Subject: Walking crab for our classroom kits

Hello,

We supply building kits to a large school-equipment group, and they reopen our prices every year. For the next contract they want a table-top crab: a four-legged robot that children of six and up build from studless pieces and that walks sideways by itself. It needs a face that lights up with simple expressions, and raised arms that a child can pose and that stay put. We expect 30,000 a year. Our aim is 15 euros each ex works, tools apart, and that figure will only go down.

It must fit the common 8 mm system: holes 8 mm apart and 4.9 mm wide, with counterbores 6.2 mm wide and 0.8 mm deep; beams 7.8 mm wide; cross axles 4.7 mm over arms of 1.8 mm. No single pin should need more than 20 N, in or out. Our card reader and two sensors plug in by four-contact modular plugs (4P4C). Children start and stop the robot, and choose mode and program, on the robot itself.

Built models stand in shelf bays, so keep to 210 mm wide, 100 mm deep and 140 mm high, cables included. Weight: under 200 g, because it will get knocked off desks. It walks on smooth, dry tables at 10 mm/s or better, and runs three hours on a charge. Charging is from ordinary 5 V USB-C, between lessons. Children will hold a leg while it walks; nothing may break or get hot. EN 71 and EN 62115 apply.

We know you have your own toolroom, moulding and press shops, turning, printing and decorating, electronics assembly and packing, with outside suppliers for castings, springs, rubber, wire, motors and batteries. Use whatever suits.

Please send us a proposal.

Regards,
Purchasing, classroom kits

---

## What a desk and a six-year-old ask

At the 200 g limit the robot weighs 1.96 N. With a friction coefficient of 0.5 between plastic feet and table, the feet push sideways with about 1 N in all. That is the walking load. The hard case is a held leg, where the drive puts all it has into one linkage. Walking at 10 mm/s is slow, so torque and price matter more than speed.

## One motor for four legs

A motor on each leg would allow real gaits. But a geared unit that fits the 8 mm grid comes to about 35 g, so four weigh 140 g. With a controller of about 70 g that is 210 g before any frame or leg. Four motors also undo the price. One motor therefore drives all four legs.

An 8-tooth pinion of module 1 sits between two 24-tooth crank gears. Each gear's centre is 16 mm from the pinion's, two pitches, so the axles fall on the hole grid, and both cranks turn the same way. Two long cross axles carry the motion to a second pair of gears at the rear, whose crank pins stand half a turn from those in front.

The bare pinion would draw a finger in from above on one side and from below on the other. Two like guards, one pinned on top of the frame and one under it, therefore close the mesh. Each has a roof 1.5 mm thick between the crank gears and an apron in front of the pinion.

## Feet that stay near the table

A leg guided in a slot would need a sliding piece that nothing else in the kit uses. A crank-rocker needs only beams and pins. The crank pin is 5.66 mm from its axle, half the diagonal of the gear's hole square. An L-shaped link spans 25.3 mm to the leg's top, which is 24 mm from the leg's pivot. The pivot is 32 mm from the crank axle. The leg then rocks through 27.5 degrees without a dead point of its own.

A straight leg with 40 mm below the pivot would lean out by 25 to 52 degrees and raise and drop the body by about 12 mm. The leg is therefore bent by 53 degrees after 16 mm, with 24 mm more to the foot. The foot is 36 mm from the pivot, travels 36 mm × 0.48 rad = 17 mm, and changes height by only 2.2 mm. The price is that the robot shuffles more than it steps.

## A standing motor in a shallow frame

The motor box is 55.8 mm long. Laid fore and aft, with its 7.7 mm disc and an 8 mm layer for the bush, it would need 71.5 mm inside a frame window of 40 mm. The robot would grow from 88 to about 120 mm deep, past the 100 mm bay. Standing upright, the box takes 23.8 mm and everything fits. The gearbox must then turn a corner.

The box hangs on the two crank axles by four cross blocks. A bush on the drive axle fills the layer between disc and frame, so the motor cannot creep forward.

## Torque from can to foot

The worst moment on the legs together is 1.96 N × (0.5 × 36 + 12) mm = 59 N mm, where 12 mm is the foot's largest offset from its pivot. The linkage passes at most 0.26 of that to the cranks, 15 N mm, and the gears a third of that to the pinion: about 5 N mm, plus friction.

A bought 030 can motor turns 12,000 rpm at 3.7 V. A crown stage of 26 to 8 and three stages of 27 to 9 reduce this by 88, to 137 rpm at the disc and 46 rpm at the cranks. At 0.5 A it gives 0.5 A × 2 N mm/A × 88 × 0.65 = 57 N mm. A third of that, 19 N mm, is taken as the continuous rating, nearly four times the need.

In a jam one crank can receive 3 × 57 = 171 N mm, which puts about 30 N on its pin, and more near the ends of the leg's stroke. Unlimited, the motor would draw about 0.84 A (4.2 V over 5 ohms), so the processor reads a shunt, pulses the bridge to hold 0.5 A and ends a stall after a second. A PTC in the motor backs it up. A slip clutch would do this without software, but adds pieces and cost.

## Plastics and moulds

There are 120,000 legs a year. Even ten minutes of printing each would take 20,000 machine hours, so every plastic piece is injection moulded. That asks for draft, walls near 1.2 to 1.5 mm and coring between holes.

Beams, frame and cases are ABS, which is stiff and holds its hole sizes. Pins, axles and pinned connectors are acetal, because their prongs must spring and their surfaces run dry. Meshing gears alternate between acetal and PA6, so that like never runs on like. The frame's level holes need slides; the beams need only two mould halves. The same seven-hole beam serves as side rail and as deck beam, four to a robot.

Bought in are the can motor, dowel pins, screws, switches, sockets, plugs, sounder, cable tie and cell.

## A face above the legs

Lying flat, the controller would show its face to the ceiling. It stands upright in front of the motor, a 55.8 mm square, on two uprights and two corner connectors. Twenty-five lamps shine through a white polycarbonate front 1.3 mm thick, and a black grid keeps each lamp in its own square. Three keys sit below. Four modular sockets open at the top: three for the reader and sensors, one for the motor.

A 600 mAh cell holds 2.2 Wh. At an average of 0.5 W that is 4.4 hours, which leaves room for ageing. The cell lies behind screws.

The arms are beams on friction pins with no link to the drive, so a child can move them while the robot walks.

## Leads that cannot reach the gears

A flat twin lead leaves the motor's top, where a cable tie takes any pull, and bows over the controller to the fourth socket. Its spare length hangs in a bight behind the controller: enough to draw the plug, too little to reach gears or links. The cell's leads keep a loop so that they can be plugged in with the board lifted.

## Factory first, then the child

Motor and controller come closed and screwed. The child sets the motor in the frame, slides in the crank axles, then adds bush, drive axle, gears and the two gear guards. Rails, leg pivots and deck beams follow. The controller with its uprights is pressed on from above and the motor is plugged in. Arms, legs and links come last. Apart from the motor's screwed-on disc, everything outside the two cases comes apart by hand.

## Check against the request

- **Size:** met. Width is 187 mm with the lower arms level and 190 mm at their widest; depth 88 mm; height 127 mm over the lead.
- **Mass:** met by estimate, 177 g; to be weighed.
- **Speed:** to be tested. An estimated 15 to 17 mm a crank turn gives 11 to 13 mm/s at the free speed of 46 rpm, and somewhat less under load. At the cell's lowest 3.0 V that falls to 9 to 11 mm/s, so the reduction must come down a little. The feet are bare plastic and lift only 2 mm, so a dusty table or a cable on it will hinder them.
- **Three hours:** 4.4 by calculation; to be tested.
- **8 mm system:** missed at the notched counterbores of beams and frame, 6.3 mm wide over the notches and 5.9 mm between. They must become a round 6.2 mm. Holes of 4.9, beams of 7.8 and axles of 4.7 mm are as asked.
- **Module sockets, controls on the robot:** met, with three free sockets and three keys.
- **Lit face:** to be tested for brightness through the 1.3 mm front.
- **Pins under 20 N:** estimated at 10 to 15 N; to be tested.
- **Arms that stay put:** to be tested on the friction pins.
- **USB-C charging between lessons:** open. The socket faces the frame 16 mm below, so the motor is unplugged and the controller lifted off, at about 25 N a side. At 0.25 A the 600 mAh cell then takes at least 2.4 hours. The buyer must say whether lessons allow both; if not, current and socket must change.
- **Held leg:** to be tested. The 0.5 A limit depends on firmware. A jam at full speed adds the rotor's momentum, perhaps 130 N mm at the disc, and there is no clutch. With the drive's 57 N mm that puts about 100 N on one crank pin. Pins, axles and teeth must be worked out for it, and a clutch added if they fail. Heat from repeated stalls is still to be measured. The slotted pin ends in the legs need a trial too.
- **EN 71 and EN 62115:** not yet met, and to be tested. The guards' aprons stand 4.2 mm in front of the gears' middle plane and the crank gears' teeth reach 2.3 mm, so the widest gap to the mesh is 1.9 mm, too narrow for a finger. But the guards pull off by hand like the rest, and the robot also runs without them, its mesh then open to a finger. Before release they must be fixed so that a child cannot pull them off. The model does not have this yet. Elsewhere the crank gears are open: each leg's top closes from 14 to 3 mm on its gear, and the links pass the aprons at 1.2 mm. A finger enters at 14 mm and is caught at 3 mm, so that gap must be guarded too; the links need a trial.
- **15 euros:** not costed. One motor, shared beams, two-half moulds and a bought can motor serve it.
- **Falls off desks:** not shown; a drop trial must prove cases, cell and pins.
- **30,000 a year:** not shown. Moulding suits it, but 88 mouldings a robot make 2.6 million a year; cavities and machine hours must be worked out.

design.py (build123d, millimetres) builds the pieces and their assembly, and ends with product, the parts list, where each made piece names the folder of its shop programs. Its other words: bodies: what moves as one, the first standing still; joins: how the copies of a body hold; joints: a tree, each at 0 in the pose drawn; stops: copies that meet at the end of a range; loops: pins that close a linkage; couples: gears, screws, belts and cables; cables: drawn only; order: each copy with the way it comes from, and how far; show: about six seconds of the product at work; yearly: how many are made in a year; spec: the ratings, loads, sizes and flows of such a product; drives: what moves each axis. Part 1 of 2:

FILE: design.py
"""Crab walker of a classroom building kit: one gear motor swings four legs through crank-rocker linkages."""

import math
from functools import cache

from build123d import *


# ---- Building system: every hole, pin and axle mates with the common 8 mm studless standard
PITCH = 8
BEAM_W, BEAM_T = 7.8, 7.8
HOLE_D, HOLE_LAND = 4.9, 3.2
SEAT_DEPTH = 0.8  # counterbore for collars and lips
PLAIN_SEAT_D, SEAT_D, NOTCHES, NOTCH_D = 6.2, 6.3, 12, 2.1
RING_D = 7.1  # barrel round a pin hole
SIDE_WALL, POCKET_DEPTH, MID_WEB = 1.15, 3.0, 2.0
EDGE_R = 0.25
ROOT_R, NOOK_R = 0.7, 1.0  # inside corners of the cases, at the floor and upright: about half a wall
DRAFT, CASE_DRAFT = 1, 0.6
END_PLAY, CLEAR = 0.1, 0.2  # between faces that run on each other, and round what is only laid in
LEAD_IN = 0.3  # chamfer on bores, sockets and shaft ends
BEND = math.degrees(math.atan2(4, 3))
AXLE_D, AXLE_ARM, AXLE_LEAD = 4.7, 1.8, 0.4
CROSS_D, CROSS_ARM, CROSS_GRIP, CROSS_MOUTH = 4.8, 1.86, 4.62, 0.08  # a cross hole drives by its flanks, and springs on the tips of one pair of arms
LIGHT_GRIP = 4.64  # in hubs too stiff to spring
SLIT, BLOCK_SLIT = 1.0, 5.2
PIN_D, PIN_BORE = 4.7, 3.0
FRICTION_D, PIN_RIB_W, PIN_RIB_L = 4.8, 2, 2  # shank and ribs of a friction pin
SPRUNG_D, MIDDLE_D = 5.1, 4.98  # over the ribs: those on the prongs are drawn unsprung, those in a middle layer press its eye oval
COLLAR_D, COLLAR_T = 5.6, 1.5
COLLAR_FLAT = 2.45  # a loose pin's gate tears off on a flat of its collar, clear of the counterbore
LIP, LIP_AT, FRICTION_LIP_T, RUNNING_LIP_T = 0.35, 7.35, 0.5, 0.4  # height, place and length; a running pin's tip stays inside its hole, whatever the play
LIP_LAND, LIP_LEAD, LIP_RELEASE = 0.05, 40, 45  # ramps both ways: a pin clicks in, and pulls out, with 10 to 15 N
PRONG, WAIST, PRONG_TIP = 6.8, 1.9, 1.4  # length of the slot, and its width behind the tip, which makes the prongs soft
GRIP = BEAM_T - 2 * SEAT_DEPTH  # length of a hole between its counterbores

# ---- Chassis; heights count from the crank axles
FRAME_X, FRAME_Y = 5 * PITCH, 3 * PITCH  # centre lines of the 11 x 7 frame
FRAME_POCKET, SHUT_OFF = 5.2, 5  # and the lean of the steel that forms its inner counterbores
BLOCK_H, BLOCK_R = 7.6, 2.2  # the black blocks that carry the leg pivots are flat on top
FRAME_WINDOW = (2 * FRAME_X - BEAM_T, 2 * FRAME_Y - BEAM_T)  # at the parting
FRONT_Y, REAR_Y = 0, 8 * PITCH  # planes of gears and legs; the rear gears repeat the front ones
MID_Y = (FRONT_Y + REAR_Y) / 2
CRANK_X, PIVOT_X, RAIL_X, UPRIGHT_X = 2 * PITCH, 6 * PITCH, 7 * PITCH, 4 * PITCH
UPRIGHT_Y, ARM_Y = 2 * PITCH, PITCH
DECK_Z, FOOT_Z, LOWER_ARM_Z, UPPER_ARM_Z, HEAD_Z = PITCH, 2 * PITCH, 3 * PITCH, 4 * PITCH, 6 * PITCH
UPPER_ARM_LIFT = {-1: 53, 1: 45}
ARM_DOWN, ARM_UP, ARM_SWING = 0, 104, 13
SIDES = (-1, 1)

# ---- Crank gears and linkage
MODULE, GEAR_TEETH, PINION_TEETH = 1, 24, 8
SHIFT, BACKLASH = 0.25, 0.15  # in modules
PINION_TIP, MOTOR_PINION_TIP = 0.85, 0.8  # addenda, cut back so that the tips keep a land
TOOTH_W, RIM_W, RIM_D, RIM_BORE, WEB_T, HUB_D, CRANK_BOSS_D, GEAR_SLIT = 4.6, 5.6, 21.4, 19.4, 1.6, 7.6, 6.7, 15
PINION_TURN = 180 / PINION_TEETH
GATE_WELL, GATE_SINK = 0.3, 0.15  # a gear's pin gates tear off in wells, so much wider and below its face
CRANK_GATES, PINION_GATES = (0.6, 3.2, 2, 90), (0.5, 2.7, 4, 45)  # diameter, ring radius, number and first angle
THROW = PITCH / 2  # crank holes lie on an 8 mm square
ROCKER, THIGH, SHIN = 3 * PITCH, 2 * PITCH, 3 * PITCH
LINK_LONG, LINK_SHORT = 3 * PITCH, PITCH
LONG_AXLE, SHORT_AXLE = 9 * PITCH - 0.2, 4 * PITCH - 0.4
COVER_Z, COVER_W = (5.5, 7.0), (7.8, 9.4)  # the gear guard's roof: its faces above the drive axle, and its width at each, 0.5 clear of the crank gears
APRON, APRON_CORNER, APRON_T, APRON_GAP, APRON_LEAN = (10.4, 6.5), 2.6, 1.3, 0.3, 30  # in front of the pinion, between the links; its edges lean, to turn a finger away

# ---- Controller; its Z points out of the face, and is 0 at the seam
HEAD_SEAM_Y = PITCH
CASE, CASE_R, CASE_DEPTH, WALL, FLOOR = 55.8, 4, 19.9, 1.5, 1.6
FACE_T, FACE_WALL, FACE_EDGE, FACE_LIP_T, FACE_LIP_H, FACE_PLAY = 3.2, 1.3, 0.9, 1.2, 1.2, 0.1
HOLE_ROW = 3 * PITCH
SIDE_HOLES = [(y * PITCH, -PITCH) for y in (1, 0, -1, -2)] + [(y * PITCH, -2 * PITCH) for y in (0, -2)]
BACK_HOLES = [y * PITCH for y in (1, -1, -3)]
END_HOLE_X, BACK_HOLE_TAPER = 2 * PITCH, 0.1
BARREL_D, CASE_POCKET, CASE_POCKET_DEPTH = 6.8, 6.4, 2.9
CASE_SCREWS = [(s * x, y) for s in SIDES for x, y in ((24.6, 16.2), (HOLE_ROW, -HOLE_ROW))]  # the lower pair lies in pin holes
SCREW_D, SCREW_L, SCREW_CLEAR, SCREW_PILOT, SCREW_WELL = 2, 8, 2.3, 1.7, 4.0  # a pilot of 0.85 d, for polycarbonate
SCREW_FORM = (1.9, 1.3, 0.48, 0.83, 0.8, 1, 0.25, 0.45)  # head, crown, rim, height and point, then span, arm and depth of the recess, in diameters
CASE_SCREW_Z, CASE_BOSS, BOSS_RUN, POST_D, POST_SPAN, PILOT_DEPTH = -6.4, 6.1, 2, 4.4, 52.5, 4.7
STRIP_STEP, STRIP_GAP, RELIEF = -11, 1.1, (1.2, 5.8, 0.6)
PANEL_W, PANEL_H, PANEL_Y, PANEL_CORNER, PANEL_DEPTH = 32, 32, -3, 3, 0.3
BOARD, BOARD_R, BOARD_T, BOARD_Z = 52, 2, 1.6, -4.2
BOARD_FRONT = BOARD_Z + BOARD_T
PIXEL, PIXELS, MATRIX_Y, GRID_WALL = 5.6, 5, 3.3, 0.95
PEG_X, PEG_Y, PEG_D, PEG_L, PEG_LUG = 16, -2 * PIXEL, 1.6, 1.4, 3.6
KEY_X, KEY_Y, KEY_W, KEY_H, PLAY_KEY_H, KEY_R = 12.5, -19.2, 9.4, 6.4, 9.4, 1.5
KEY_PROUD, KEY_GAP, KEY_FLANGE, KEY_FLANGE_T, KEY_TRAVEL, SYMBOL_DEPTH = 0.3, 0.15, 0.8, 0.85, 0.25, 0.15
ARROW_R, ARROW_CORNER, STROKE = 2.6, 0.5, 0.5  # symbols on the keys
MASK_R, MASK_CHIN, MASK_EYE, MASK_EYE_R = 2, 0.8, (0.8, 0.3), 0.45
TREE_TIP, TREE_ROOT, TREE_DOT_R = (1.6, 1.3), (-1.8, 0), 0.55
KEY_SEAT, KEY_SOCKET_D = FACE_T - FACE_WALL, 3.44
KEY_FREE, KEY_OVERTRAVEL, KEY_CHANNEL = 0.3, 0.25, 6.8  # room above the flanges, and over and beside the switch's case
SWITCH, SWITCH_H, STEM_D, STEM_TOP = 6, 3.4, 3.5, 5.0  # 6 x 6 x 5 tactile switch
PORT_PITCH, PORT_W, PORT_H = 10.7, 9.6, 10.2
PORTS = [(k - 1.5) * PORT_PITCH for k in range(4)]  # three for the sensors and the card reader, then the motor's
JACK_W, JACK_H, JACK_L, JACK_MOUTH, JACK_STEP = 10.2, 11.5, 13.2, 26.1, (6.1, 1.1)  # modular jack 4P4C, IEC 60603-7 family
TAIL_PITCH, JACK_TAIL = 1.27, (0.45, 0.3, 1.4)  # its gull-wing solder tails
PLUG_W, PLUG_H, PLUG_L, PLUG_IN, LATCH_W, LATCH_H, PLUG_DROP = 7.6, 6.6, 14, 10, 3.2, 2.2, 1.1  # its plug
LATCH_T, LATCH_L, LATCH_BARB, LATCH_RAMP, LATCH_ROOT, CATCH, PLUG_GRIP = 0.7, 16, 0.45, 3, 2, (5.2, 1.2, 3), 3
SOUND_X, SOUND_D = 9, 1.5
CORNER_SLOT_X, CORNER_SLOT_Z, CORNER_SLOT_W, CORNER_SLOT_DEPTH = 20, -12, 1.4, 0.8
USB_W, USB_H, USB_L = 8.9, 3.2, 7.3  # USB type C receptacle
USB_WINDOW = (13, 7.2, 0.8)  # takes the standard plug's 12.35 x 6.5 grip, since the board drops in behind the wall
USB_R, USB_MOUTH, USB_TONGUE, USB_DEPTH = 1.2, (8.34, 2.56), (6.7, 0.7), 6.2
CELL, CELL_R, PAD, PAD_R = (32, 20, 10), 1.5, (28, 16, 1), 2  # cell 102030 with its protection board, whose leads leave the -X end
GUARD_X, GUARD_T, GUARD_PLAY, GUARD_TOP, GUARD_END = 17.8, 1.15, 0.5, -7, -18.6  # a wall that keeps axles, pushed through the pin holes, off the cell
CELL_X = GUARD_X - GUARD_PLAY - CELL[0] / 2
NOTCH_X, NOTCH_W, NOTCH_DEPTH = -16.4, 2.4, 4.5  # lets the cell's leads through that wall
LOOP_X, LOOP_Y, LOOP_REACH, LOOP_STEP, LOOP_Z = -9, -18, 5.3, 1.3, -17.2  # spare length of the cell's leads, to plug them in with the board lifted
HEADER, HEADER_AT, CELL_PLUG = (9.9, 5, 6.6), (6.2, -14.4), (7.8, 3.4, 6.8)  # JST PH, 3 poles
HEADER_FLOOR, HEADER_GRIP, POLE_PITCH = 2, 0.04, 2
BUZZER, BUZZER_AT, BUZZER_PORT = (9, 9, 1.9), (-12.4, -15), (0.8, 1)

# ---- Gear motor; its Z points along the output, and is 0 at the seam
MOTOR_W, MOTOR_L, MOTOR_MID, MOTOR_R = 23.8, 55.8, 2 * PITCH, 3.9
MOTOR_SEAM_Y, TUB_DEPTH, LID_DEPTH = 44.3, 16.2, 7.6
MOUNT_Y, MOUNT_Z = (4 * PITCH, 6 * PITCH), (PITCH, 5 * PITCH)  # the motor hangs on the crank axles by four cross blocks
MOTOR_SCREWS = [(s * 8.6, y) for s in SIDES for y in (14.7, -8.6)]
MOTOR_SCREW_Z, MOTOR_PILOT, MOTOR_PILOT_DEPTH, MOTOR_POST = -2.4, (1.66, 1.36), 11, 4.2
SPIGOT_D, SPIGOT_L, SPIGOT_PLAY = 4.0, 1.0, 0.06  # the front's screw posts pilot in the back
HOOK_Y, HOOK_W, HOOK_T, HOOK_AT, HOOK_L, HOOK_BARB, HOOK_PLAY = 26, 3.4, 0.9, 3.8, 5.6, 0.45, 0.15
HOOK_ROOM, HOOK_LAND, HOOK_DRAFT = 0.3, 0.3, 0.05
GROOVE_W, GROOVE_L, GROOVE_DEPTH = 1.6, 9, 0.6
ARC_Y, ARC_R, ARC_W, ARC_DEPTH = 29, 60, 0.5, 0.2  # curved seam across the front
LEAD_T, LEAD_W, CORE_D, CELL_WIRE_D = 2.2, 4.6, 0.7, 0.9
TIE_W, TIE_T, TIE_HEAD, TIE_Y = 1.8, 0.8, (3.6, 3.6, 2.8), 40.4
CAN_D, CAN_FLATS, CAN_L, CAN_Y, NOSE_D, NOSE_L, SHAFT_D, SHAFT_L = 15.5, 12, 18.6, 17.8, 5, 1.2, 1.5, 3.8  # size 030 motor
TAIL_D, TAG, TAG_X, BUSH_D, CAN_END, CAN_BORE = 4, (0.4, 1.6, 2.4), 3.2, 1.54, 2, 10
RIB_T, SADDLE_Y = 1.0, 32
FINE, FINE_SHIFT = 0.5, 0.35  # module of the reduction gears
MOTOR_TEETH, CROWN_TEETH, SMALL_TEETH, LARGE_TEETH = 8, 26, 9, 27
SMALL_ROOT, LARGE_ROOT = 0.2, 0.3  # root radii of the last two gears, whose teeth bear a stall
LAY_Y = FINE * (SMALL_TEETH + LARGE_TEETH) / 2
DOWEL_D, DOWEL_FIT, DOWEL_SEAT, DOWEL_BORE, DOWEL_Z, DOWEL_BOSS = 1.5, 1.48, 1.52, 1.6, -6.3, 3.6
SLEEVE_D, SLEEVE_END_D = 3.1, 2.98
LAY_PIN_L, OUTPUT_PIN_L, FUNNEL = 20, 16, 0.5  # the front finds the lay pin by a funnel
MOTOR_PINION_GAP, MOTOR_PINION_BORE, MOTOR_PINION_END = 0.2, 1.47, 0.8  # its closed end stops on the shaft and sets the gap
MOTOR_PINION_W = SHAFT_L - NOSE_L - MOTOR_PINION_GAP + MOTOR_PINION_END
CROWN_TIP, CROWN_ROOT, CROWN_R, CROWN_FOOT, CROWN_HUB = 1.65, 2.8, 7.3, -2.4, (3.3, 3.5)  # a long hub keeps the crown from tilting
CROWN_FLANKS = [(6.2, 0.38, 15), (7.2, 0.24, 29)]  # radius, tip land and pressure angle at both ends of a face gear's tooth
THRUST_PLAY = 0.05  # at each face of the gear stacks; the crown lifts by two of them under load, and then meshes at full depth
CROWN_Z, SECOND_Z, THIRD_Z, OUTPUT_Z = (3.6, 5.45), (3.95, 5.15, 7.45), (5.5, 7.0, 10.6), (7.5, 10.5, 14.3)  # faces of wheels, pinions and the output's square
LAY_SEATS = (CROWN_FOOT - THRUST_PLAY, THIRD_Z[2] + THRUST_PLAY)
WHEEL_ROOM = (14.7, 0.3)  # diameter and end gap at which the barrels of the pin holes clear the output wheel
STOP_RIB = 7  # across the lay pin's boss, it keeps an axle that is pushed into a pin hole off the teeth
END_GATE, HUB_GATES, WEB_GATES = (0.6, 0, 1, 0), (0.4, 1.35, 3, 0), (0.6, 4.5, 3, 0)
GATE_RELIEF = (3.8, 0.4)  # a recess in the wheel that runs on such a hub clears what is left of its gates
JOURNAL_D, JOURNAL_BORE, JOURNAL_MOUTH, JOURNAL_BOSS = 7.6, 7.8, 8.0, 9.9
SQUARE, SQUARE_R, SQUARE_PLAY, SQUARE_FLOOR = 3.6, 0.4, 0.06, 1.0  # the output gear drives the disc by a square
DISC_SCREW_D, DISC_SCREW_L, DISC_SCREW_PILOT, DISC_SCREW_CLEAR, DISC_SCREW_WELL = 1.4, 5, 1.1, 1.6, (2.8, 2.9)  # under the axle's end, it makes the disc captive
DISC_SCREW_Z = OUTPUT_Z[2] + SQUARE_FLOOR
DISC_D, DISC_T, DISC_Z, DISC_WALL = 23.6, 7.7, 16.5, 1.3
STAGE = LARGE_TEETH / SMALL_TEETH
REDUCTION = CROWN_TEETH / MOTOR_TEETH * STAGE**3
CAN_RPM, MOTOR_OHMS, TORQUE_PER_AMP, EFFICIENCY = 12000, 4.5, 0.002, 0.65  # at 3.7 V: 137 rpm at the disc
SHUNT_OHMS, LIMIT_AMPS = 0.3, 0.5  # the processor reads the shunt and pulses the bridge to this current: 0.057 N m at the disc, which the axles bear
PEAK_TORQUE = LIMIT_AMPS * TORQUE_PER_AMP * REDUCTION * EFFICIENCY

BASE = (Align.CENTER, Align.CENTER, Align.MIN)
TOP = (Align.CENTER, Align.CENTER, Align.MAX)


def polar(r, degrees):
    return r * math.cos(math.radians(degrees)), r * math.sin(math.radians(degrees))


# ================================================================ features of the building system
@cache
def cross(d=CROSS_D, arm=CROSS_ARM, grip=CROSS_GRIP):
    """A cross of arms that span d along X and grip along Y."""
    with BuildSketch() as sketch:
        for span, turn in ((d, 0), (grip, 90)):
            with BuildSketch():
                Circle(span / 2)
                Rectangle(2 * span, arm, rotation=turn, mode=Mode.INTERSECT)
    return sketch.sketch


def drafted(sketch, start, end, draft=DRAFT):
    """The sketch drawn from Z = start to Z = end, narrowing on its way."""
    with BuildPart() as part:
        extrude(sketch, abs(end - start), dir=(0, 0, 1), taper=draft)
    return Pos(0, 0, start) * (part.part if end > start else part.part.mirror(Plane.XY))


def steep(edge):
    """True of an edge that runs along Z, but for its draft."""
    return edge.geom_type == GeomType.LINE and abs(edge.tangent_at().Z) > math.cos(math.radians(3 * DRAFT))


def both_ways(sketch, start=0.0, end=BEAM_T / 2, draft=DRAFT):
    """The same on each side of a parting at Z = 0."""
    return [drafted(sketch, side * start, side * end, draft) for side in SIDES]


@cache
def cross_hole(grip, length=BEAM_T, leads=SIDES):
    """The room of a cross hole along Z, with a lead-in at the given ends."""
    mouth = cross(CROSS_D + 2 * LEAD_IN, CROSS_ARM + 2 * LEAD_IN, grip + 2 * LEAD_IN)
    with BuildPart() as room:
        extrude(cross(grip=grip), length / 2, both=True)
        add([drafted(mouth, side * length / 2, side * (length / 2 - LEAD_IN - END_PLAY), 45) for side in leads])
    return room.part


def bore(d, mouth, end, lead=LEAD_IN):
    """The room of a round bore from Z = mouth, where it has a lead-in, to Z = end."""
    with BuildPart() as room:
        with BuildSketch(Plane.XZ):
            Polygon((0, mouth), (d / 2 + lead, mouth), (d / 2, mouth + math.copysign(lead, end - mouth)), (d / 2, end), (0, end), align=None)
        revolve(axis=Axis.Z)
    return room.part


def gate_spots(gates):
    _, radius, count, first = gates
    return [polar(radius, first + k * 360 / count) for k in range(count)]


def gate_wells(gates, z):
    """The wells of a gear's pin gates in its face at that height."""
    with BuildPart() as room:
        with Locations(*[(x, y, z) for x, y in gate_spots(gates)]):
            Cylinder((gates[0] + GATE_WELL) / 2, 2 * GATE_SINK)
    return room.part


@cache
def pin_hole(notched=True, seats=SIDES, parted=True):
    """The room of a pin hole along Z, with a counterbore on each of the given sides; parted: two core pins meet in its gripping land, and have draft behind it."""
    with BuildSketch() as seat:
        if notched:
            Circle(SEAT_D / 2 - NOTCH_D / 2)
            with PolarLocations(SEAT_D / 2 - NOTCH_D / 2, NOTCHES):
                Circle(NOTCH_D / 2)
        else:
            Circle(PLAIN_SEAT_D / 2)
    with BuildPart() as room:
        Cylinder(HOLE_D / 2, PITCH)
        if parted:
            mouth = (PITCH - HOLE_LAND) / 2
            with Locations((0, 0, HOLE_LAND / 2)):
                Cone(HOLE_D / 2, HOLE_D / 2 + mouth * math.tan(math.radians(2 * DRAFT)), mouth, align=BASE)
            mirror(about=Plane.XY)
        for side in seats:
            add(drafted(seat.sketch, side * PITCH / 2, side * GRIP / 2, 2 * DRAFT * parted))
    return room.part


def level_hole():
    """A pin hole that one side core forms, open at its inner end."""
    return pin_hole(False, (1,), False)


def outline(path, width):
    """A round-ended band of that width along the corners of a path."""
    with BuildSketch() as band:
        for a, b in zip(path, path[1:]):
            run = Vector(b) - Vector(a)
            with Locations(Vector(a) + run / 2):
                SlotCenterToCenter(run.length, width, rotation=math.degrees(math.atan2(run.Y, run.X)))
    return band.sketch


def beam(first, second=1, bend=0, keyed=()):
    """A beam with `first` holes along X and `second` from the bend on, the corner counted in both; the ends in `keyed` (0, -1) are cross holes."""
    holes = [(k * PITCH, 0) for k in range(first)]
    corner = holes[-1]
    holes += [(corner[0] + polar(k * PITCH, bend)[0], polar(k * PITCH, bend)[1]) for k in range(1, second)]
    path = [holes[0], corner, holes[-1]] if second > 1 else [holes[0], corner]
    ends = [Location(holes[k], 180 + bend if k else 0) for k in keyed]
    with BuildSketch() as pockets:
        add(outline(path, BEAM_W - 2 * SIDE_WALL))
        with Locations(*holes):
            Circle(RING_D / 2, mode=Mode.SUBTRACT)
    with BuildSketch() as keyway:
        add(cross(CROSS_D + CROSS_MOUTH, CROSS_ARM + CROSS_MOUTH, CROSS_GRIP + CROSS_MOUTH))
        Rectangle(PITCH / 2, SLIT + CROSS_MOUTH, align=(Align.MIN, Align.CENTER))  # opens into a window, so that the cross hole springs on the beam's side walls
    windows = [face for face in pockets.faces() if any(math.dist(holes[k], tuple(face.center())[:2]) < PITCH for k in keyed)]
    cored = [face for face in pockets.faces() if face not in windows]
    with BuildPart() as part:
        add(both_ways(outline(path, BEAM_W)))
        fillet(part.edges().group_by(Axis.Z)[0] + part.edges().group_by(Axis.Z)[-1], EDGE_R)
        add(both_ways(Sketch(cored), BEAM_T / 2, BEAM_T / 2 - POCKET_DEPTH), mode=Mode.SUBTRACT)
        with Locations(*[h for h in holes if h not in [holes[k] for k in keyed]]):
            add(pin_hole(), mode=Mode.SUBTRACT)
        if ends:
            add(both_ways(Sketch(windows), BEAM_T / 2, 0), mode=Mode.SUBTRACT)
            with Locations(*ends):
                add(both_ways(keyway.sketch, BEAM_T / 2, 0, CASE_DRAFT), mode=Mode.SUBTRACT)
    return part.part


@cache
def pin_end(layers=1, friction=True):
    """A pin along +X from the plane between two beams, through so many layers, with a lip on each prong."""
    lip_at, lip_t = LIP_AT + (layers - 1) * PITCH, FRICTION_LIP_T if friction else RUNNING_LIP_T
    with BuildPart() as part:
        with BuildSketch(Plane.YZ):
            Circle((FRICTION_D if friction else PIN_D) / 2)
        extrude(amount=lip_at)
        for d, start, length in ([(SPRUNG_D, lip_at - PIN_RIB_L, PIN_RIB_L)] + [(MIDDLE_D, 0, PITCH)] * (layers - 1)) * friction:
            with BuildSketch(Plane.YZ.offset(start)):
                Circle(d / 2)
                Rectangle(2 * d, PIN_RIB_W, mode=Mode.INTERSECT)
            extrude(amount=length)
        with BuildSketch(Plane.YZ.offset(lip_at)) as lips:
            SlotCenterToCenter(2 * LIP, PIN_D)
        extrude(amount=LIP_LAND)
        extrude(Pos(LIP_LAND, 0) * lips.sketch, lip_t - LIP_LAND, taper=LIP_LEAD)
        extrude(lips.sketch, -LIP, taper=LIP_RELEASE)
    return part.part


def pin_core(layers=1, hollow=True, start=0):
    """Slot and bore of that pin."""
    tip = layers * PITCH
    with BuildPart() as room:
        with BuildSketch():
            with Locations((tip, 0)):
                Rectangle(PRONG, SLIT)
            with Locations((tip - (PRONG + PRONG_TIP) / 2, 0)):
                SlotOverall(PRONG - PRONG_TIP, WAIST)
        extrude(amount=PITCH / 2, both=True)
        if hollow:
            with BuildSketch(Plane.YZ.offset(start)):
                Circle(PIN_BORE / 2)
            extrude(amount=tip + PRONG - start)
    return room.part


def snap_pin(layers, free=False):
    """A friction pin through so many layers on one side of its collar, and one on the other; free: it is solid, and a beam turns freely on that short end."""
    with BuildPart() as part:
        Cylinder(COLLAR_D / 2, COLLAR_T, rotation=(0, 90, 0))
        split(bisect_by=Plane.XY.offset(COLLAR_FLAT), keep=Keep.BOTTOM)
        add(pin_end(layers))
        add(pin_end(1, not free), rotation=(0, 0, 180))
        for turn, count in ((0, layers), (180, 1)):
            add(pin_core(count, not free), rotation=(0, 0, turn), mode=Mode.SUBTRACT)
    return part.part


def axle(start, end, leads=SIDES):
    """A cross axle along X with a lead-in at the given ends."""
    with BuildPart() as part:
        with BuildSketch(Plane.YZ.offset(start)):
            Circle(AXLE_D / 2)
        extrude(amount=end - start)
        chamfer([part.edges().filter_by(GeomType.CIRCLE).sort_by(Axis.X)[0 if side < 0 else -1] for side in leads], AXLE_LEAD)
        extrude(Plane.YZ.offset(start) * cross(2 * AXLE_D, AXLE_ARM, 2 * AXLE_D), end - start, mode=Mode.INTERSECT)
    return part.part


def axle_pin(friction):
    with BuildPart() as part:
        Cylinder(COLLAR_D / 2, COLLAR_T / 2, rotation=(0, 90, 0), align=BASE)
        split(bisect_by=Plane.XY.offset(COLLAR_FLAT), keep=Keep.BOTTOM)
        add(pin_end(1, friction))
        add(axle(-(PITCH + BEAM_T) / 2, 0, (-1,)))
        add(pin_core(1, False), mode=Mode.SUBTRACT)
    return part.part


@cache
def eye():
    with BuildPart() as part:
        Cone(BEAM_W / 2, BEAM_W / 2 - BEAM_T / 2 * math.tan(math.radians(DRAFT)), BEAM_T / 2, align=BASE)
        mirror(about=Plane.XY)
    return part.part


def eye_pin(turns):
    """A flat-sided block with a pin hole along Z, and a friction pin standing out at each of those angles."""
    with BuildSketch() as block:
        Rectangle(BEAM_W, BLOCK_H)
    with BuildPart() as part:
        add(drafted(block.sketch, 0, BEAM_T / 2, CASE_DRAFT))
        fillet(part.edges().filter_by(steep), BLOCK_R)
        mirror(about=Plane.XY)
        for turn in turns:
            with BuildPart(Plane(Rot(0, 0, turn) * Pos(PITCH / 2, 0))):
                Cylinder(COLLAR_D / 2, COLLAR_T, rotation=(0, 90, 0))
                add(pin_end())
                add(pin_core(start=END_PLAY), mode=Mode.SUBTRACT)
        add(pin_hole(False), mode=Mode.SUBTRACT)
    return part.part


def spur(module, teeth, shift, addendum=1.0, root=0):
    """Involute teeth of 20 degrees, the first on +X; root: the radius at their feet."""
    pitch_r, pressure = module * teeth / 2, math.radians(20)
    base_r, tip_r, root_r = pitch_r * math.cos(pressure), pitch_r + module * (addendum + shift), pitch_r - module * (1.25 - shift)
    involute = lambda r: math.tan(math.acos(base_r / r)) - math.acos(base_r / r)
    half = lambda r: math.degrees((math.pi / 2 + 2 * shift * math.tan(pressure) - BACKLASH / 2) / teeth + involute(pitch_r) - involute(max(r, base_r)))
    low = max(base_r, root_r)
    flank = (low, (low + tip_r) / 2, tip_r)
    with BuildLine() as tooth:
        for side in SIDES:
            ThreePointArc(*[polar(r, side * half(r)) for r in flank])
            if root_r < low:
                Line(polar(root_r, side * half(low)), polar(low, side * half(low)))
        Line(polar(tip_r, -half(tip_r)), polar(tip_r, half(tip_r)))
        Line(polar(root_r, half(low)), polar(root_r, 360 / teeth - half(low)))
    with BuildSketch() as wheel:
        add(Face(Wire([edge.rotate(Axis.Z, k * 360 / teeth) for k in range(teeth) for edge in tooth.edges()])))
        if root:
            fillet(wheel.vertices().group_by(lambda corner: round(math.hypot(corner.X, corner.Y), 2))[0], root)
    return wheel.sketch


# ================================================================ beams and connectors
def make_leg():
    return beam(6, 4, BEND, keyed=(0, -1))


def make_lower_arm():
    return beam(7, 3, BEND, keyed=(0, -1))


def make_upper_arm():
    return beam(5)


def make_link():
    return beam(4, 2, 90, keyed=(0,))


def make_rail():
    return beam(7)


def make_upright():
    return beam(5, 3, 90)


def frame_holes():
    """Places of the frame's upright holes, and of the level ones between them with their Z outward."""
    upright = {(k * PITCH, s * FRAME_Y) for k in range(-5, 6, 2) for s in SIDES} | {(s * FRAME_X, k * PITCH) for k in (-1, 1) for s in SIDES}
    level = [Plane((k * PITCH, s * FRAME_Y, 0), z_dir=(0, s, 0)).location for k in range(-4, 5, 2) for s in SIDES]
    level += [Plane((s * FRAME_X, k * PITCH, 0), z_dir=(s, 0, 0)).location for k in (-2, 0, 2) for s in SIDES]
    return sorted(upright), level


def inner_seats():
    """The inner counterbores of the frame's level holes run out at its underside."""
    with BuildPart() as seat:
        with BuildSketch(Plane.XZ.offset(-GRIP / 2 - 2 * SEAT_DEPTH)):
            with BuildLine():
                arch = CenterArc((0, 0), SEAT_D / 2, 0, 180)
                Polyline(arch @ 1, (-SEAT_D / 2 - END_PLAY, -BEAM_T / 2), (SEAT_D / 2 + END_PLAY, -BEAM_T / 2), arch @ 0)
            make_face()
        extrude(amount=3 * SEAT_DEPTH)
        split(bisect_by=Plane((0, GRIP / 2, 0), z_dir=(0, *polar(1, -CASE_DRAFT))))
        split(bisect_by=Plane((0, PITCH / 2, SEAT_D / 2), z_dir=(0, *polar(1, SHUT_OFF))), keep=Keep.BOTTOM)
    return [Plane(hole.position, x_dir=hole.z_axis.direction.cross(Vector(0, 0, -1)), z_dir=(0, 0, 1)) * seat.part for hole in frame_holes()[1]]


def make_frame():
    upright, level = frame_holes()
    with BuildSketch() as band:
        RectangleRounded(2 * FRAME_X + FRAME_POCKET, 2 * FRAME_Y + FRAME_POCKET, FRAME_POCKET / 2)
        Rectangle(2 * (FRAME_X - GRIP / 2 + SIDE_WALL), 2 * (FRAME_Y - GRIP / 2 + SIDE_WALL), mode=Mode.SUBTRACT)
        with Locations(*upright):
            Circle(RING_D / 2, mode=Mode.SUBTRACT)
    with BuildSketch() as rim:
        RectangleRounded(2 * FRAME_X + BEAM_T, 2 * FRAME_Y + BEAM_T, BEAM_T / 2)
    with BuildSketch() as window:
        RectangleRounded(*[size + BEAM_T * math.tan(math.radians(DRAFT)) for size in FRAME_WINDOW], 2 * EDGE_R)
    with BuildPart() as pockets:
        add(both_ways(Sketch([face for face in band.faces() if face.area > PITCH]), BEAM_T / 2, BEAM_T / 2 - POCKET_DEPTH))
        with Locations(*level):
            Cylinder(BARREL_D / 2, BEAM_T, mode=Mode.SUBTRACT)
    with BuildPart() as part:
        add(both_ways(rim.sketch))
        add(both_ways(window.sketch, BEAM_T / 2, 0), mode=Mode.SUBTRACT)
        fillet(part.edges().group_by(Axis.Z)[0] + part.edges().group_by(Axis.Z)[-1], EDGE_R)
        add(pockets.part, mode=Mode.SUBTRACT)
        with Locations(*upright):
            add(pin_hole(), mode=Mode.SUBTRACT)
        with Locations(*level):
            add(pin_hole(True, (1,), False), mode=Mode.SUBTRACT)
        add(inner_seats(), mode=Mode.SUBTRACT)
    return part.part


def corner_pins():
    """Roots of the corner connector's four pins, with their X outward."""
    return [Location((k * PITCH, -PITCH / 2), -90) for k in (0, 2)] + [Location((-PITCH / 2, k * PITCH), 180) for k in (0, 2)]


def corner_holes():
    """Its two holes that lie along the pins, with their Z outward."""
    return [Plane((PITCH, 0, 0), z_dir=(0, -1, 0)).location, Plane((0, PITCH, 0), z_dir=(-1, 0, 0)).location]


def make_corner_connector():
    eyes = [(2 * PITCH, 0), (0, 0), (0, 2 * PITCH)]
    with BuildPart() as part:
        with Locations(*eyes):
            add(eye())
        add(both_ways(outline(eyes, GRIP - CLEAR), end=MID_WEB))
        with Locations(*corner_holes()):
            with Locations((0, 0, -GRIP / 2)):
                Cylinder((BEAM_W - CLEAR) / 2, BEAM_T - SEAT_DEPTH, align=BASE)
            add(level_hole(), mode=Mode.SUBTRACT)
        for root in corner_pins():
            with BuildPart(Plane(root * Rot(90, 0, 0))):
                with Locations((-PITCH / 4, 0)):
                    Cylinder(RING_D / 2, PITCH / 4 - END_PLAY, rotation=(0, 90, 0), align=BASE)
                Cylinder(COLLAR_D / 2, COLLAR_T, rotation=(0, 90, 0))
                add(pin_end(), rotation=(90, 0, 0))
                add(pin_core(start=END_PLAY), rotation=(90, 0, 0), mode=Mode.SUBTRACT)
        with Locations(*eyes):
            add(pin_hole(False), mode=Mode.SUBTRACT)
    return part.part


def barrel_cross(grip):
    """The cross hole of a flanged barrel along X; it grips across the barrel's slit."""
    return Plane.YZ * Rot(0, 0, 90) * cross_hole(grip)


def flanged_barrel(grip):
    """That barrel, and the room of its cross hole and slit."""
    with BuildPart() as barrel:
        with Locations(Plane.YZ):
            Cylinder(BARREL_D / 2, BEAM_T)
            with Locations(*[(0, 0, s * (BEAM_T - SIDE_WALL) / 2) for s in SIDES]):
                Cylinder(BEAM_W / 2, SIDE_WALL)
    with BuildPart() as room:
        with BuildSketch():
            SlotOverall(BLOCK_SLIT, SLIT)
        extrude(amount=BEAM_T / 2, both=True)
        add(barrel_cross(grip))
    return barrel.part, room.part


def make_bush():
    """Fills the layer between the motor's disc and the frame, so that neither motor nor drive axle can creep forward."""
    barrel, room = flanged_barrel(CROSS_GRIP)
    with BuildPart() as part:
        add(barrel)
        add(room, mode=Mode.SUBTRACT)
    return part.part


def make_cross_block():
    """Hangs the motor on a crank axle: two pin holes along Z, and a cross hole along X one pitch above them."""
    eyes = [(0, 0), (0, -PITCH)]
    barrel, room = flanged_barrel(LIGHT_GRIP)
    with BuildSketch() as neck:
        Rectangle(BEAM_W - END_PLAY, PITCH, align=(Align.CENTER, Align.MIN))
    with BuildSketch() as pocket:
        Rectangle(BEAM_W - 2 * SIDE_WALL, PITCH, align=(Align.CENTER, Align.MAX))
        with Locations(*eyes):
            Circle(RING_D / 2, mode=Mode.SUBTRACT)
    with BuildPart() as part:
        add(both_ways(outline(eyes, BEAM_W)))
        add(both_ways(neck.sketch, end=BARREL_D / 2 - CLEAR))
        with Locations((0, PITCH)):
            add(barrel)
            add(room, mode=Mode.SUBTRACT)
        add(both_ways(pocket.sketch, BEAM_T / 2, BEAM_T / 2 - POCKET_DEPTH), mode=Mode.SUBTRACT)
        with Locations(*eyes):
            add(pin_hole(False), mode=Mode.SUBTRACT)
    return part.part


# ================================================================ pins, axles and gears
def make_friction_pin():
    return snap_pin(1)


def make_long_friction_pin():
    return snap_pin(2)


def make_pivot_pin():
    return snap_pin(2, free=True)


def make_axle_pin():
    return axle_pin(False)


def make_friction_axle_pin():
    return axle_pin(True)


def make_eye_pin():
    return eye_pin((0,))


def make_double_eye_pin():
    return eye_pin((0, 180))


def make_crank_axle():
    with BuildPart() as part:
        add(axle(-LONG_AXLE / 2, LONG_AXLE / 2))
    return part.part


def make_drive_axle():
    with BuildPart() as part:
        add(axle(0, SHORT_AXLE))
    return part.part


def make_crank_gear():
    with BuildPart() as part:
        extrude(spur(MODULE, GEAR_TEETH, -SHIFT), TOOTH_W / 2, both=True)
        Cylinder(RIM_D / 2, RIM_W)
        Cylinder(RIM_BORE / 2, RIM_W, mode=Mode.SUBTRACT)
        Cylinder(RIM_BORE / 2, WEB_T)
        with GridLocations(2 * THROW, 2 * THROW, 2, 2):
            Cylinder(CRANK_BOSS_D / 2, GRIP)
        with BuildSketch():
            Circle(HUB_D / 2)
            with GridLocations(2 * THROW, 2 * THROW, 2, 2):
                Circle(PLAIN_SEAT_D / 2, mode=Mode.SUBTRACT)
        extrude(amount=BEAM_T / 2, both=True)
        with BuildSketch():
            SlotOverall(GEAR_SLIT, SLIT)
            with GridLocations(2 * THROW, 2 * THROW, 2, 2):
                Circle(HOLE_D / 2)
        extrude(amount=BEAM_T / 2, both=True, mode=Mode.SUBTRACT)
        add([cross_hole(CROSS_GRIP), gate_wells(CRANK_GATES, -BEAM_T / 2)], mode=Mode.SUBTRACT)
    return part.part


def make_pinion():
    with BuildPart() as part:
        extrude(spur(MODULE, PINION_TEETH, SHIFT, PINION_TIP), BEAM_T / 2, both=True)
        add([cross_hole(LIGHT_GRIP), gate_wells(PINION_GATES, -BEAM_T / 2)], mode=Mode.SUBTRACT)
    return part.part


def make_gear_guard():
    """Keeps fingers out of the mesh from above and in front; a second one, turned over, does so from below. Z is 0 in the middle of the gears."""
    (low, high), (narrow, wide) = COVER_Z, COVER_W
    apron_z = BEAM_T / 2 + APRON_GAP
    with BuildSketch() as foot:
        with Locations((-APRON[0] / 2, low)):
            Rectangle(APRON[0] / 2 + 3 * PITCH + BEAM_W / 2, high - low, align=(Align.MIN, Align.MIN))
    with BuildSketch() as roof:
        Polygon((-narrow / 2, low), (narrow / 2, low), (wide / 2, high), (-wide / 2, high), align=None)
    with BuildSketch() as apron:
        with Locations((0, END_PLAY)):
            Rectangle(*APRON, align=(Align.CENTER, Align.MIN))
        chamfer(apron.vertices().group_by(Axis.Y)[-1], APRON_CORNER)
    with BuildPart() as part:
        add([drafted(foot.sketch, -PITCH, side * BEAM_T / 2 - PITCH, CASE_DRAFT) for side in SIDES])
        add(drafted(roof.sketch, -PITCH, apron_z + APRON_T, CASE_DRAFT))
        add(drafted(apron.sketch, apron_z, apron_z + APRON_T, APRON_LEAN))
        for k in (1, 3):
            with BuildPart(Plane((k * PITCH, PITCH / 2, -PITCH), x_dir=(0, -1, 0), z_dir=(0, 0, 1))):
                with Locations((COLLAR_T / 2, 0)):
                    Cylinder(COLLAR_D / 2, PITCH / 4 + COLLAR_T / 2, rotation=(0, 90, 0), align=TOP)
                add(pin_end())
                add(pin_core(start=END_PLAY), mode=Mode.SUBTRACT)
    return part.part


# ================================================================ controller
def screw_well(depth, floor):
    """The room of a screw's head below Z = 0, and of its shank through the floor above."""
    with BuildPart() as room:
        Cone(SCREW_WELL / 2 + depth * math.tan(math.radians(CASE_DRAFT)), SCREW_WELL / 2, depth, align=TOP)
        Cylinder(SCREW_CLEAR / 2, floor, align=BASE)
    return room.part


def case_holes():
    """The body's pin holes in its sides, its lower end and its back, each with Z outward."""
    side = [Plane((s * HOLE_ROW, y, z), z_dir=(s, 0, 0)).location for s in SIDES for y, z in SIDE_HOLES]
    end = [Plane((s * END_HOLE_X, -HOLE_ROW, -k * PITCH), z_dir=(0, -1, 0)).location for s in SIDES for k in (1, 2)]
    back = [Plane((s * HOLE_ROW, y, -2 * PITCH), z_dir=(0, 0, -1)).location for s in SIDES for y in BACK_HOLES]
    return side, end, back


def barrel_pocket(across):
    """Coring in a face at Z = BEAM_T / 2 that bares the barrel of a hole along X or Y."""
    with BuildPart() as room:
        with BuildSketch(Plane.XY.offset(PITCH / 2)):
            RectangleRounded(*((FRAME_POCKET, CASE_POCKET) if across == "x" else (CASE_POCKET, FRAME_POCKET)), EDGE_R)
        extrude(amount=-CASE_POCKET_DEPTH)
        Cylinder(BARREL_D / 2, 2 * PITCH, rotation=(0, 90, 0) if across == "x" else (90, 0, 0), mode=Mode.SUBTRACT)
    return room.part


def side_pockets(side):
    with BuildPart() as room:
        with Locations(*[Plane((side * HOLE_ROW, y, -2 * PITCH), x_dir=(0, 0, 1), z_dir=(side, 0, 0)) for y in BACK_HOLES[:2]]):
            add(barrel_pocket("x"))
    return room.part


def lip_relief(x, y, floor, way, turn=0, rise=0):
    """A dip in a case's floor behind a pin hole, for the lip of the pin; rise: the height of a rounded corner that it cuts through."""
    length, width, depth = RELIEF
    lean = 2 * rise * math.tan(math.radians(CASE_DRAFT))
    with BuildSketch() as mouth:
        with Locations(Location((x, y), turn)):
            Rectangle(length + lean, width + lean)
    return drafted(mouth.sketch, floor - way * rise, floor + way * depth, CASE_DRAFT)


@cache
def body_room():
    """The hollow of the controller's body."""
    floor, inner, reach = FLOOR - CASE_DEPTH, HOLE_ROW - GRIP / 2 - END_PLAY, BARREL_D / 2 + CLEAR
    with BuildPart() as strip:  # carries the pin holes of one side and corner
        with BuildSketch(Plane.XY.offset(floor)) as foot:
            Polygon((inner, PITCH + reach), (inner, -inner), (END_HOLE_X - reach, -inner), (END_HOLE_X - reach, -CASE / 2), (CASE / 2, -CASE / 2), (CASE / 2, PITCH + reach), align=None)
            fillet(foot.vertices().sort_by_distance((inner, -inner))[0], NOOK_R)
        extrude(amount=BARREL_D / 2 - PITCH - floor, taper=CASE_DRAFT)
        with BuildSketch(Plane.YZ):
            with Locations(*[(y - PITCH / 2, STRIP_STEP) for y, z in SIDE_HOLES if z == -PITCH]):
                Trapezoid(STRIP_GAP, PITCH, 90 + DRAFT, align=(Align.CENTER, Align.MIN))
        extrude(amount=CASE / 2, mode=Mode.SUBTRACT)
        with BuildSketch(Plane.XY.offset(floor)):
            with Locations(*[(HOLE_ROW, y) for y in BACK_HOLES[:2]]):
                Circle(RING_D / 2)
        extrude(amount=STRIP_STEP - floor, taper=CASE_DRAFT)
        with BuildSketch(Plane.XY.offset(floor)):
            for x, y in CASE_SCREWS[2:]:
                with Locations((x + BOSS_RUN / 2, y)):
                    RectangleRounded(CASE_BOSS + BOSS_RUN, CASE_BOSS, SCREW_D)
        extrude(amount=BOARD_Z - floor, taper=CASE_DRAFT)
        with BuildSketch(Plane.XY.offset(floor)) as guard:
            x, y = GUARD_X, CELL[1] / 2 + GUARD_PLAY
            Polygon((-GUARD_T, y), (x, y), (x, -y), (END_HOLE_X - reach, -y), (END_HOLE_X - reach, -y - GUARD_T), (x, -y - GUARD_T), (x, GUARD_END),
                    (x + GUARD_T, GUARD_END), (x + GUARD_T, y + GUARD_T), (-GUARD_T, y + GUARD_T), align=None)
            fillet([guard.vertices().sort_by_distance((x, nook))[0] for nook in (y, -y, -y - GUARD_T)], NOOK_R)
        extrude(amount=GUARD_TOP - floor, taper=CASE_DRAFT)
        mirror(about=Plane.YZ)
        with BuildSketch(Plane.XY.offset(GUARD_TOP)):
            with Locations((NOTCH_X, -y - GUARD_T / 2)):
                Rectangle(NOTCH_W, 2 * GUARD_T)
        extrude(amount=-NOTCH_DEPTH, taper=DRAFT, mode=Mode.SUBTRACT)
    with BuildSketch() as mouth:
        RectangleRounded(CASE - 2 * WALL, CASE - 2 * WALL, CASE_R - WALL)
    with BuildPart() as room:
        add(drafted(mouth.sketch, 0, floor, CASE_DRAFT))
        add(strip.part, mode=Mode.SUBTRACT)
        fillet(room.edges().group_by(Axis.Z)[0], ROOT_R)
        add([lip_relief(s * (inner - RELIEF[0] / 2), y, floor, -1, 0, ROOT_R) for s in SIDES for y, z in SIDE_HOLES if z < -PITCH])
        add([lip_relief(s * END_HOLE_X, RELIEF[0] / 2 - inner, floor, -1, 90, ROOT_R) for s in SIDES])
    return room.part


def top_windows():
    """The four ports."""
    with BuildPart() as room:
        with BuildSketch(Plane.XZ.offset(-CASE / 2)):
            with Locations(*[(x, BOARD_Z - JACK_H / 2) for x in PORTS]):
                RectangleRounded(PORT_W, PORT_H, 2 * EDGE_R)
        extrude(amount=WALL + 2 * CLEAR)
    return room.part


def end_windows():
    """The USB port between two sound holes, and a slot round each lower corner."""
    with BuildPart() as room:
        with BuildSketch(Plane.XZ.offset(CASE / 2)):
            with Locations((0, BOARD_Z - USB_H / 2)):
                RectangleRounded(*USB_WINDOW)
                with GridLocations(2 * SOUND_X, 0, 2, 1):
                    Circle(SOUND_D / 2)
        extrude(amount=-WALL - 2 * CLEAR)
        with BuildSketch(Plane.XY.offset(CORNER_SLOT_Z)):
            with Locations(*[(s * (CASE / 2 + CORNER_SLOT_X) / 2, (CASE_R - CASE) / 2) for s in SIDES]):
                Rectangle(CASE / 2 - CORNER_SLOT_X, CASE_R)
            RectangleRounded(CASE - 2 * CORNER_SLOT_DEPTH, CASE - 2 * CORNER_SLOT_DEPTH, CASE_R - CORNER_SLOT_DEPTH, mode=Mode.SUBTRACT)
        extrude(amount=CORNER_SLOT_W / 2, both=True)
    return room.part


def make_controller_body():
    side, end, back = case_holes()
    with BuildSketch() as rim:
        RectangleRounded(CASE, CASE, CASE_R)
    with BuildPart() as part:
        add(drafted(rim.sketch, 0, -CASE_DEPTH, CASE_DRAFT))
        fillet(part.edges().group_by(Axis.Z)[0], EDGE_R)
        add(body_room(), mode=Mode.SUBTRACT)
        with Locations(*side, *end):
            add(level_hole(), mode=Mode.SUBTRACT)
        with Locations(*back):
            Cone((HOLE_D - BACK_HOLE_TAPER) / 2, (HOLE_D + BACK_HOLE_TAPER) / 2, PITCH, mode=Mode.SUBTRACT)
            with Locations((0, 0, GRIP / 2)):
                Cylinder(PLAIN_SEAT_D / 2, PITCH, align=BASE, mode=Mode.SUBTRACT)
        for room in (*map(side_pockets, SIDES), top_windows(), end_windows()):
            add(room, mode=Mode.SUBTRACT)
        for s in SIDES:
            with Locations(*[Plane((s * HOLE_ROW, y, z), x_dir=(1, 0, 0), z_dir=(0, 0, -1)) for y, z in SIDE_HOLES if z < -PITCH]):
                add(barrel_pocket("x"), mode=Mode.SUBTRACT)
            with Locations(Plane((s * END_HOLE_X, -HOLE_ROW, -2 * PITCH), x_dir=(1, 0, 0), z_dir=(0, 0, -1))):
                add(barrel_pocket("y"), mode=Mode.SUBTRACT)
        with Locations(*[(x, y, CASE_SCREW_Z) for x, y in CASE_SCREWS]):
            add(screw_well(CASE_DEPTH, BOARD_Z - CASE_SCREW_Z), mode=Mode.SUBTRACT)
        with BuildSketch(Plane.XY.offset(-CASE_DEPTH)) as panel:
            with Locations((0, PANEL_Y)):
                Rectangle(PANEL_W, PANEL_H)
            chamfer(panel.vertices(), PANEL_CORNER)
        extrude(amount=PANEL_DEPTH, mode=Mode.SUBTRACT)
    return part.part


KEYS = [(-KEY_X, KEY_H), (0, PLAY_KEY_H), (KEY_X, KEY_H)]


def face_room():
    inner = CASE - 2 * (WALL + FACE_PLAY + FACE_LIP_T)
    with BuildPart() as room:
        with BuildSketch(Plane.XY.offset(-FACE_LIP_H)):
            RectangleRounded(inner, inner, CASE_R - WALL - FACE_LIP_T)
        extrude(amount=FACE_LIP_H + FACE_T - FACE_WALL, taper=DRAFT)
    return room.part

def make_controller_face():
    """A plain white front, thin enough for the lamps to shine through."""
    with BuildSketch() as lip:
        RectangleRounded(CASE - 2 * (WALL + FACE_PLAY), CASE - 2 * (WALL + FACE_PLAY), CASE_R - WALL)
    with BuildSketch() as posts:
        with Locations(*CASE_SCREWS):
            Circle(POST_D / 2)
        RectangleRounded(POST_SPAN, POST_SPAN, CASE_R - WALL, mode=Mode.INTERSECT)
    with BuildPart() as part:
        with BuildSketch():
            RectangleRounded(CASE, CASE, CASE_R)
        extrude(amount=FACE_T, taper=DRAFT)
        fillet(part.edges().group_by(Axis.Z)[-1], FACE_EDGE)
        add(drafted(lip.sketch, 0, -FACE_LIP_H))
        add(face_room(), mode=Mode.SUBTRACT)
        add(drafted(posts.sketch, KEY_SEAT, BOARD_FRONT))
        with Locations(*[(x, y, BOARD_FRONT) for x, y in CASE_SCREWS]):
            Cylinder(SCREW_PILOT / 2, PILOT_DEPTH, align=BASE, mode=Mode.SUBTRACT)
        with BuildSketch(Plane.XY.offset(FACE_T)):
            for x, h in KEYS:
                with Locations((x, KEY_Y)):
                    RectangleRounded(KEY_W + 2 * KEY_GAP, h + 2 * KEY_GAP, KEY_R + KEY_GAP)
        extrude(amount=-FACE_WALL, mode=Mode.SUBTRACT)
    return part.part


def make_light_grid():
    """Keeps each lamp's light in its own square."""
    size, height = PIXELS * PIXEL + GRID_WALL, KEY_SEAT - BOARD_FRONT
    with BuildSketch() as cells:
        with GridLocations(PIXEL, PIXEL, PIXELS, PIXELS):
            Rectangle(PIXEL - GRID_WALL, PIXEL - GRID_WALL)
    with BuildPart() as part:
        with BuildSketch():
            Rectangle(size + CLEAR, size + CLEAR)
        extrude(amount=height, taper=DRAFT)
        add(drafted(cells.sketch, height, 0), mode=Mode.SUBTRACT)
        with Locations(*[(s * PEG_X, PEG_Y) for s in SIDES]):
            Box(PEG_LUG, PEG_LUG, WALL, align=BASE)
            Cylinder(PEG_D / 2, PEG_L, align=TOP)
    return part.part


def key_socket():
    with BuildPart() as room:
        with Locations((0, 0, BOARD_FRONT + STEM_TOP - KEY_SEAT)):
            Cylinder(KEY_SOCKET_D / 2, STEM_TOP - SWITCH_H, align=TOP)
    return room.part


def key(height, symbol):
    """A cap that rides on its switch's stem, and is captive by two flanges; Z is 0 at the inside of the face."""
    top = FACE_WALL + KEY_PROUD
    with BuildPart() as part:
        with BuildSketch(Plane.XY.offset(-KEY_FREE)):
            RectangleRounded(KEY_W, height, KEY_R)
        extrude(amount=top + KEY_FREE, taper=DRAFT)
        fillet(part.edges().group_by(Axis.Z)[-1], EDGE_R)
        with BuildSketch(Plane.XY.offset(-KEY_FREE)):
            RectangleRounded(KEY_W + 2 * KEY_FLANGE, height, KEY_R)
        extrude(amount=-KEY_FLANGE_T)
        with Locations((0, 0, BOARD_FRONT + SWITCH_H + KEY_TRAVEL + KEY_OVERTRAVEL - KEY_SEAT)):
            Box(KEY_CHANNEL, 2 * height, SWITCH_H, align=TOP, mode=Mode.SUBTRACT)
        add(key_socket(), mode=Mode.SUBTRACT)
        extrude(Pos(0, 0, top) * symbol, -SYMBOL_DEPTH, mode=Mode.SUBTRACT)
    return part.part


def make_play_key():
    with BuildSketch() as arrow:
        RegularPolygon(ARROW_R, 3)
        fillet(arrow.vertices(), ARROW_CORNER)
    return key(PLAY_KEY_H, arrow.sketch)


def make_mode_key():
    with BuildSketch() as mask:
        Circle(MASK_R)
        with Locations((0, -MASK_R)):
            Rectangle(2 * MASK_R, 2 * MASK_CHIN, mode=Mode.SUBTRACT)
        with Locations(*[(s * MASK_EYE[0], MASK_EYE[1]) for s in SIDES]):
            Circle(MASK_EYE_R, mode=Mode.SUBTRACT)
    return key(KEY_H, mask.sketch)


def make_program_key():
    x, y = TREE_TIP
    with BuildSketch() as tree:
        add(outline([(x, y), (0, y), (0, -y), (x, -y)], STROKE))
        add(outline([TREE_ROOT, (0, 0)], STROKE))
        with Locations((x, y), (x, -y), TREE_ROOT):
            Circle(TREE_DOT_R)
    return key(KEY_H, tree.sketch)


def board_outline():
    with BuildSketch() as sketch:
        RectangleRounded(BOARD, BOARD, BOARD_R)
        with Locations(*CASE_SCREWS):
            Circle(SCREW_CLEAR / 2, mode=Mode.SUBTRACT)
        with Locations(*[(x + math.copysign(PITCH / 2, x), y) for x, y in CASE_SCREWS if y > 0]):  # the screws pass through open notches
            Rectangle(PITCH, SCREW_CLEAR, mode=Mode.SUBTRACT)
        with Locations(*[(x + math.copysign(PITCH / 2, x), y - PITCH / 2) for x, y in CASE_SCREWS if y < 0]):
            Rectangle(PITCH, PITCH, mode=Mode.SUBTRACT)
        with Locations(*[(s * PEG_X, MATRIX_Y + PEG_Y) for s in SIDES]):
            Circle((PEG_D + END_PLAY) / 2, mode=Mode.SUBTRACT)
    return sketch.sketch


def make_board():
    with BuildPart() as part:
        extrude(board_outline(), BOARD_T)
    return part.part


def make_cell_pad():
    with BuildPart() as part:
        with BuildSketch():
            RectangleRounded(*PAD[:2], PAD_R)
        extrude(amount=PAD[2])
    return part.part


def make_cell():
    with BuildPart() as part:
        Box(*CELL, align=BASE)
        fillet(part.edges().filter_by(Axis.X), CELL_R)
    return part.part


def make_switch():
    with BuildPart() as part:
        Box(SWITCH, SWITCH, SWITCH_H, align=BASE)
        with Locations((0, 0, SWITCH_H)):
            Cylinder((STEM_D + END_PLAY) / 2, SWITCH_H / 2 + KEY_TRAVEL, align=TOP, mode=Mode.SUBTRACT)
    return part.part


def make_switch_stem():
    with BuildPart() as part:
        with Locations((0, 0, STEM_TOP)):
            Cylinder(STEM_D / 2, STEM_TOP - SWITCH_H / 2, align=TOP)
    return part.part


def plug_section(play):
    with BuildSketch() as sketch:
        with Locations((0, -PLUG_DROP)):
            Rectangle(PLUG_W + play, PLUG_H + play)
        with Locations((0, (PLUG_H + LATCH_H) / 2 - PLUG_DROP)):
            Rectangle(LATCH_W + play, LATCH_H + play)
        with Locations((0, (PLUG_H + JACK_STEP[1]) / 2 - PLUG_DROP)):
            Rectangle(*JACK_STEP)
    return sketch.sketch


def make_port_jack():
    """A modular jack with its mouth at Z = 0 and its latch toward +Y."""
    with BuildPart() as part:
        Box(JACK_W, JACK_H, JACK_L, align=TOP)
        extrude(plug_section(END_PLAY), -PLUG_IN, mode=Mode.SUBTRACT)
        with Locations((0, PLUG_H / 2 - PLUG_DROP + LATCH_H, -WALL)):
            Box(*CATCH, align=TOP, mode=Mode.SUBTRACT)
        with Locations((0, (JACK_TAIL[1] - JACK_H) / 2, -JACK_L)):
            with GridLocations(TAIL_PITCH, 0, 4, 1):
                Box(*JACK_TAIL, align=TOP)
    return part.part


def make_motor_plug():
    with BuildPart() as part:
        with Locations((0, -PLUG_DROP, -PLUG_IN)):
            Box(PLUG_W, PLUG_H, PLUG_L, align=BASE)
        with BuildSketch(Plane.YZ):  # the latch, with its barb behind the jack's lip
            foot, rise = PLUG_H / 2 - PLUG_DROP, PLUG_H / 2 - PLUG_DROP + LATCH_H
            Polygon((foot, -PLUG_IN), (foot + LATCH_T, -PLUG_IN), (rise - CLEAR, -WALL - LATCH_RAMP), (rise + LATCH_BARB, -WALL - END_PLAY), (rise, -WALL - END_PLAY),
                    (rise, LATCH_L - PLUG_IN), (rise - LATCH_T, LATCH_L - PLUG_IN), (rise - LATCH_T, -WALL - LATCH_ROOT), (foot, LATCH_ROOT - PLUG_IN), align=None)
        extrude(amount=LATCH_W / 2, both=True)
        with Locations((0, -PLUG_DROP, PLUG_L - PLUG_IN)):
            Box(LEAD_W + CLEAR, LEAD_T + CLEAR, PLUG_GRIP, align=TOP, mode=Mode.SUBTRACT)
    return part.part


def make_usb_socket():
    with BuildPart() as part:
        with BuildSketch():
            RectangleRounded(USB_W, USB_H, USB_R)
        extrude(amount=-USB_L)
        with BuildSketch():
            SlotOverall(*USB_MOUTH)
            Rectangle(*USB_TONGUE, mode=Mode.SUBTRACT)
        extrude(amount=-USB_DEPTH, mode=Mode.SUBTRACT)
    return part.part


def make_cell_header():
    with BuildPart() as part:
        Box(*HEADER, align=BASE)
        with Locations((0, 0, HEADER[2])):
            Box(CELL_PLUG[0] - HEADER_GRIP, CELL_PLUG[1] - HEADER_GRIP, HEADER[2] - HEADER_FLOOR, align=TOP, mode=Mode.SUBTRACT)
    return part.part


def make_cell_plug():
    with BuildPart() as part:
        Box(*CELL_PLUG, align=BASE)
    return part.part


def make_buzzer():
    with BuildPart() as part:
        Box(*BUZZER, align=BASE)
        with Locations((0, 0, BUZZER[2])):
            Cylinder(*BUZZER_PORT, align=TOP, mode=Mode.SUBTRACT)
    return part.part


def tapping_screw(d, length):
    """Pan-head screw for plastics, with its head and point in proportion to d."""
    head, crown, rim, height, point, span, arm, depth = (d * size for size in SCREW_FORM)
    with BuildPart() as part:
        with BuildSketch(Plane.XZ):
            Polygon((0, -length), (d / 10, -length), (d / 2, point - length), (d / 2, 0), (head / 2, 0), (head / 2, rim), (crown / 2, height), (0, height), align=None)
        revolve(axis=Axis.Z)
        extrude(Pos(0, 0, height) * cross(span, arm, span), -depth, mode=Mode.SUBTRACT)
    return part.part


def make_screw():
    return tapping_screw(SCREW_D, SCREW_L)


# ================================================================ gear motor
def can_section(play=0.0):
    with BuildSketch() as sketch:
        Circle(CAN_D / 2 + play)
        Rectangle(2 * CAN_D, CAN_FLATS + 2 * play, mode=Mode.INTERSECT)
    return sketch.sketch


def motor_box(depth, wall=0.0):
    """One half of the motor's case from the seam to Z = depth, or its hollow."""
    with BuildSketch() as rim:
        with Locations((0, MOTOR_MID)):
            Rectangle(MOTOR_W - 2 * wall, MOTOR_L - 2 * wall)
    with BuildPart() as part:
        add(drafted(rim.sketch, 0, depth - math.copysign(wall, depth), CASE_DRAFT))
        fillet(part.edges().filter_by(Axis.X).group_by(Axis.Z)[-1 if depth > 0 else 0], MOTOR_R - wall)
    return part.part


def mount_holes(way):
    """The pin holes in the sides of the front (1) or rear (-1) half, with Z outward."""
    z = MOTOR_SEAM_Y - MOUNT_Y[way < 0]
    return [Plane((s * PITCH, y, z), z_dir=(s, 0, 0)).location for s in SIDES for y in MOUNT_Z]
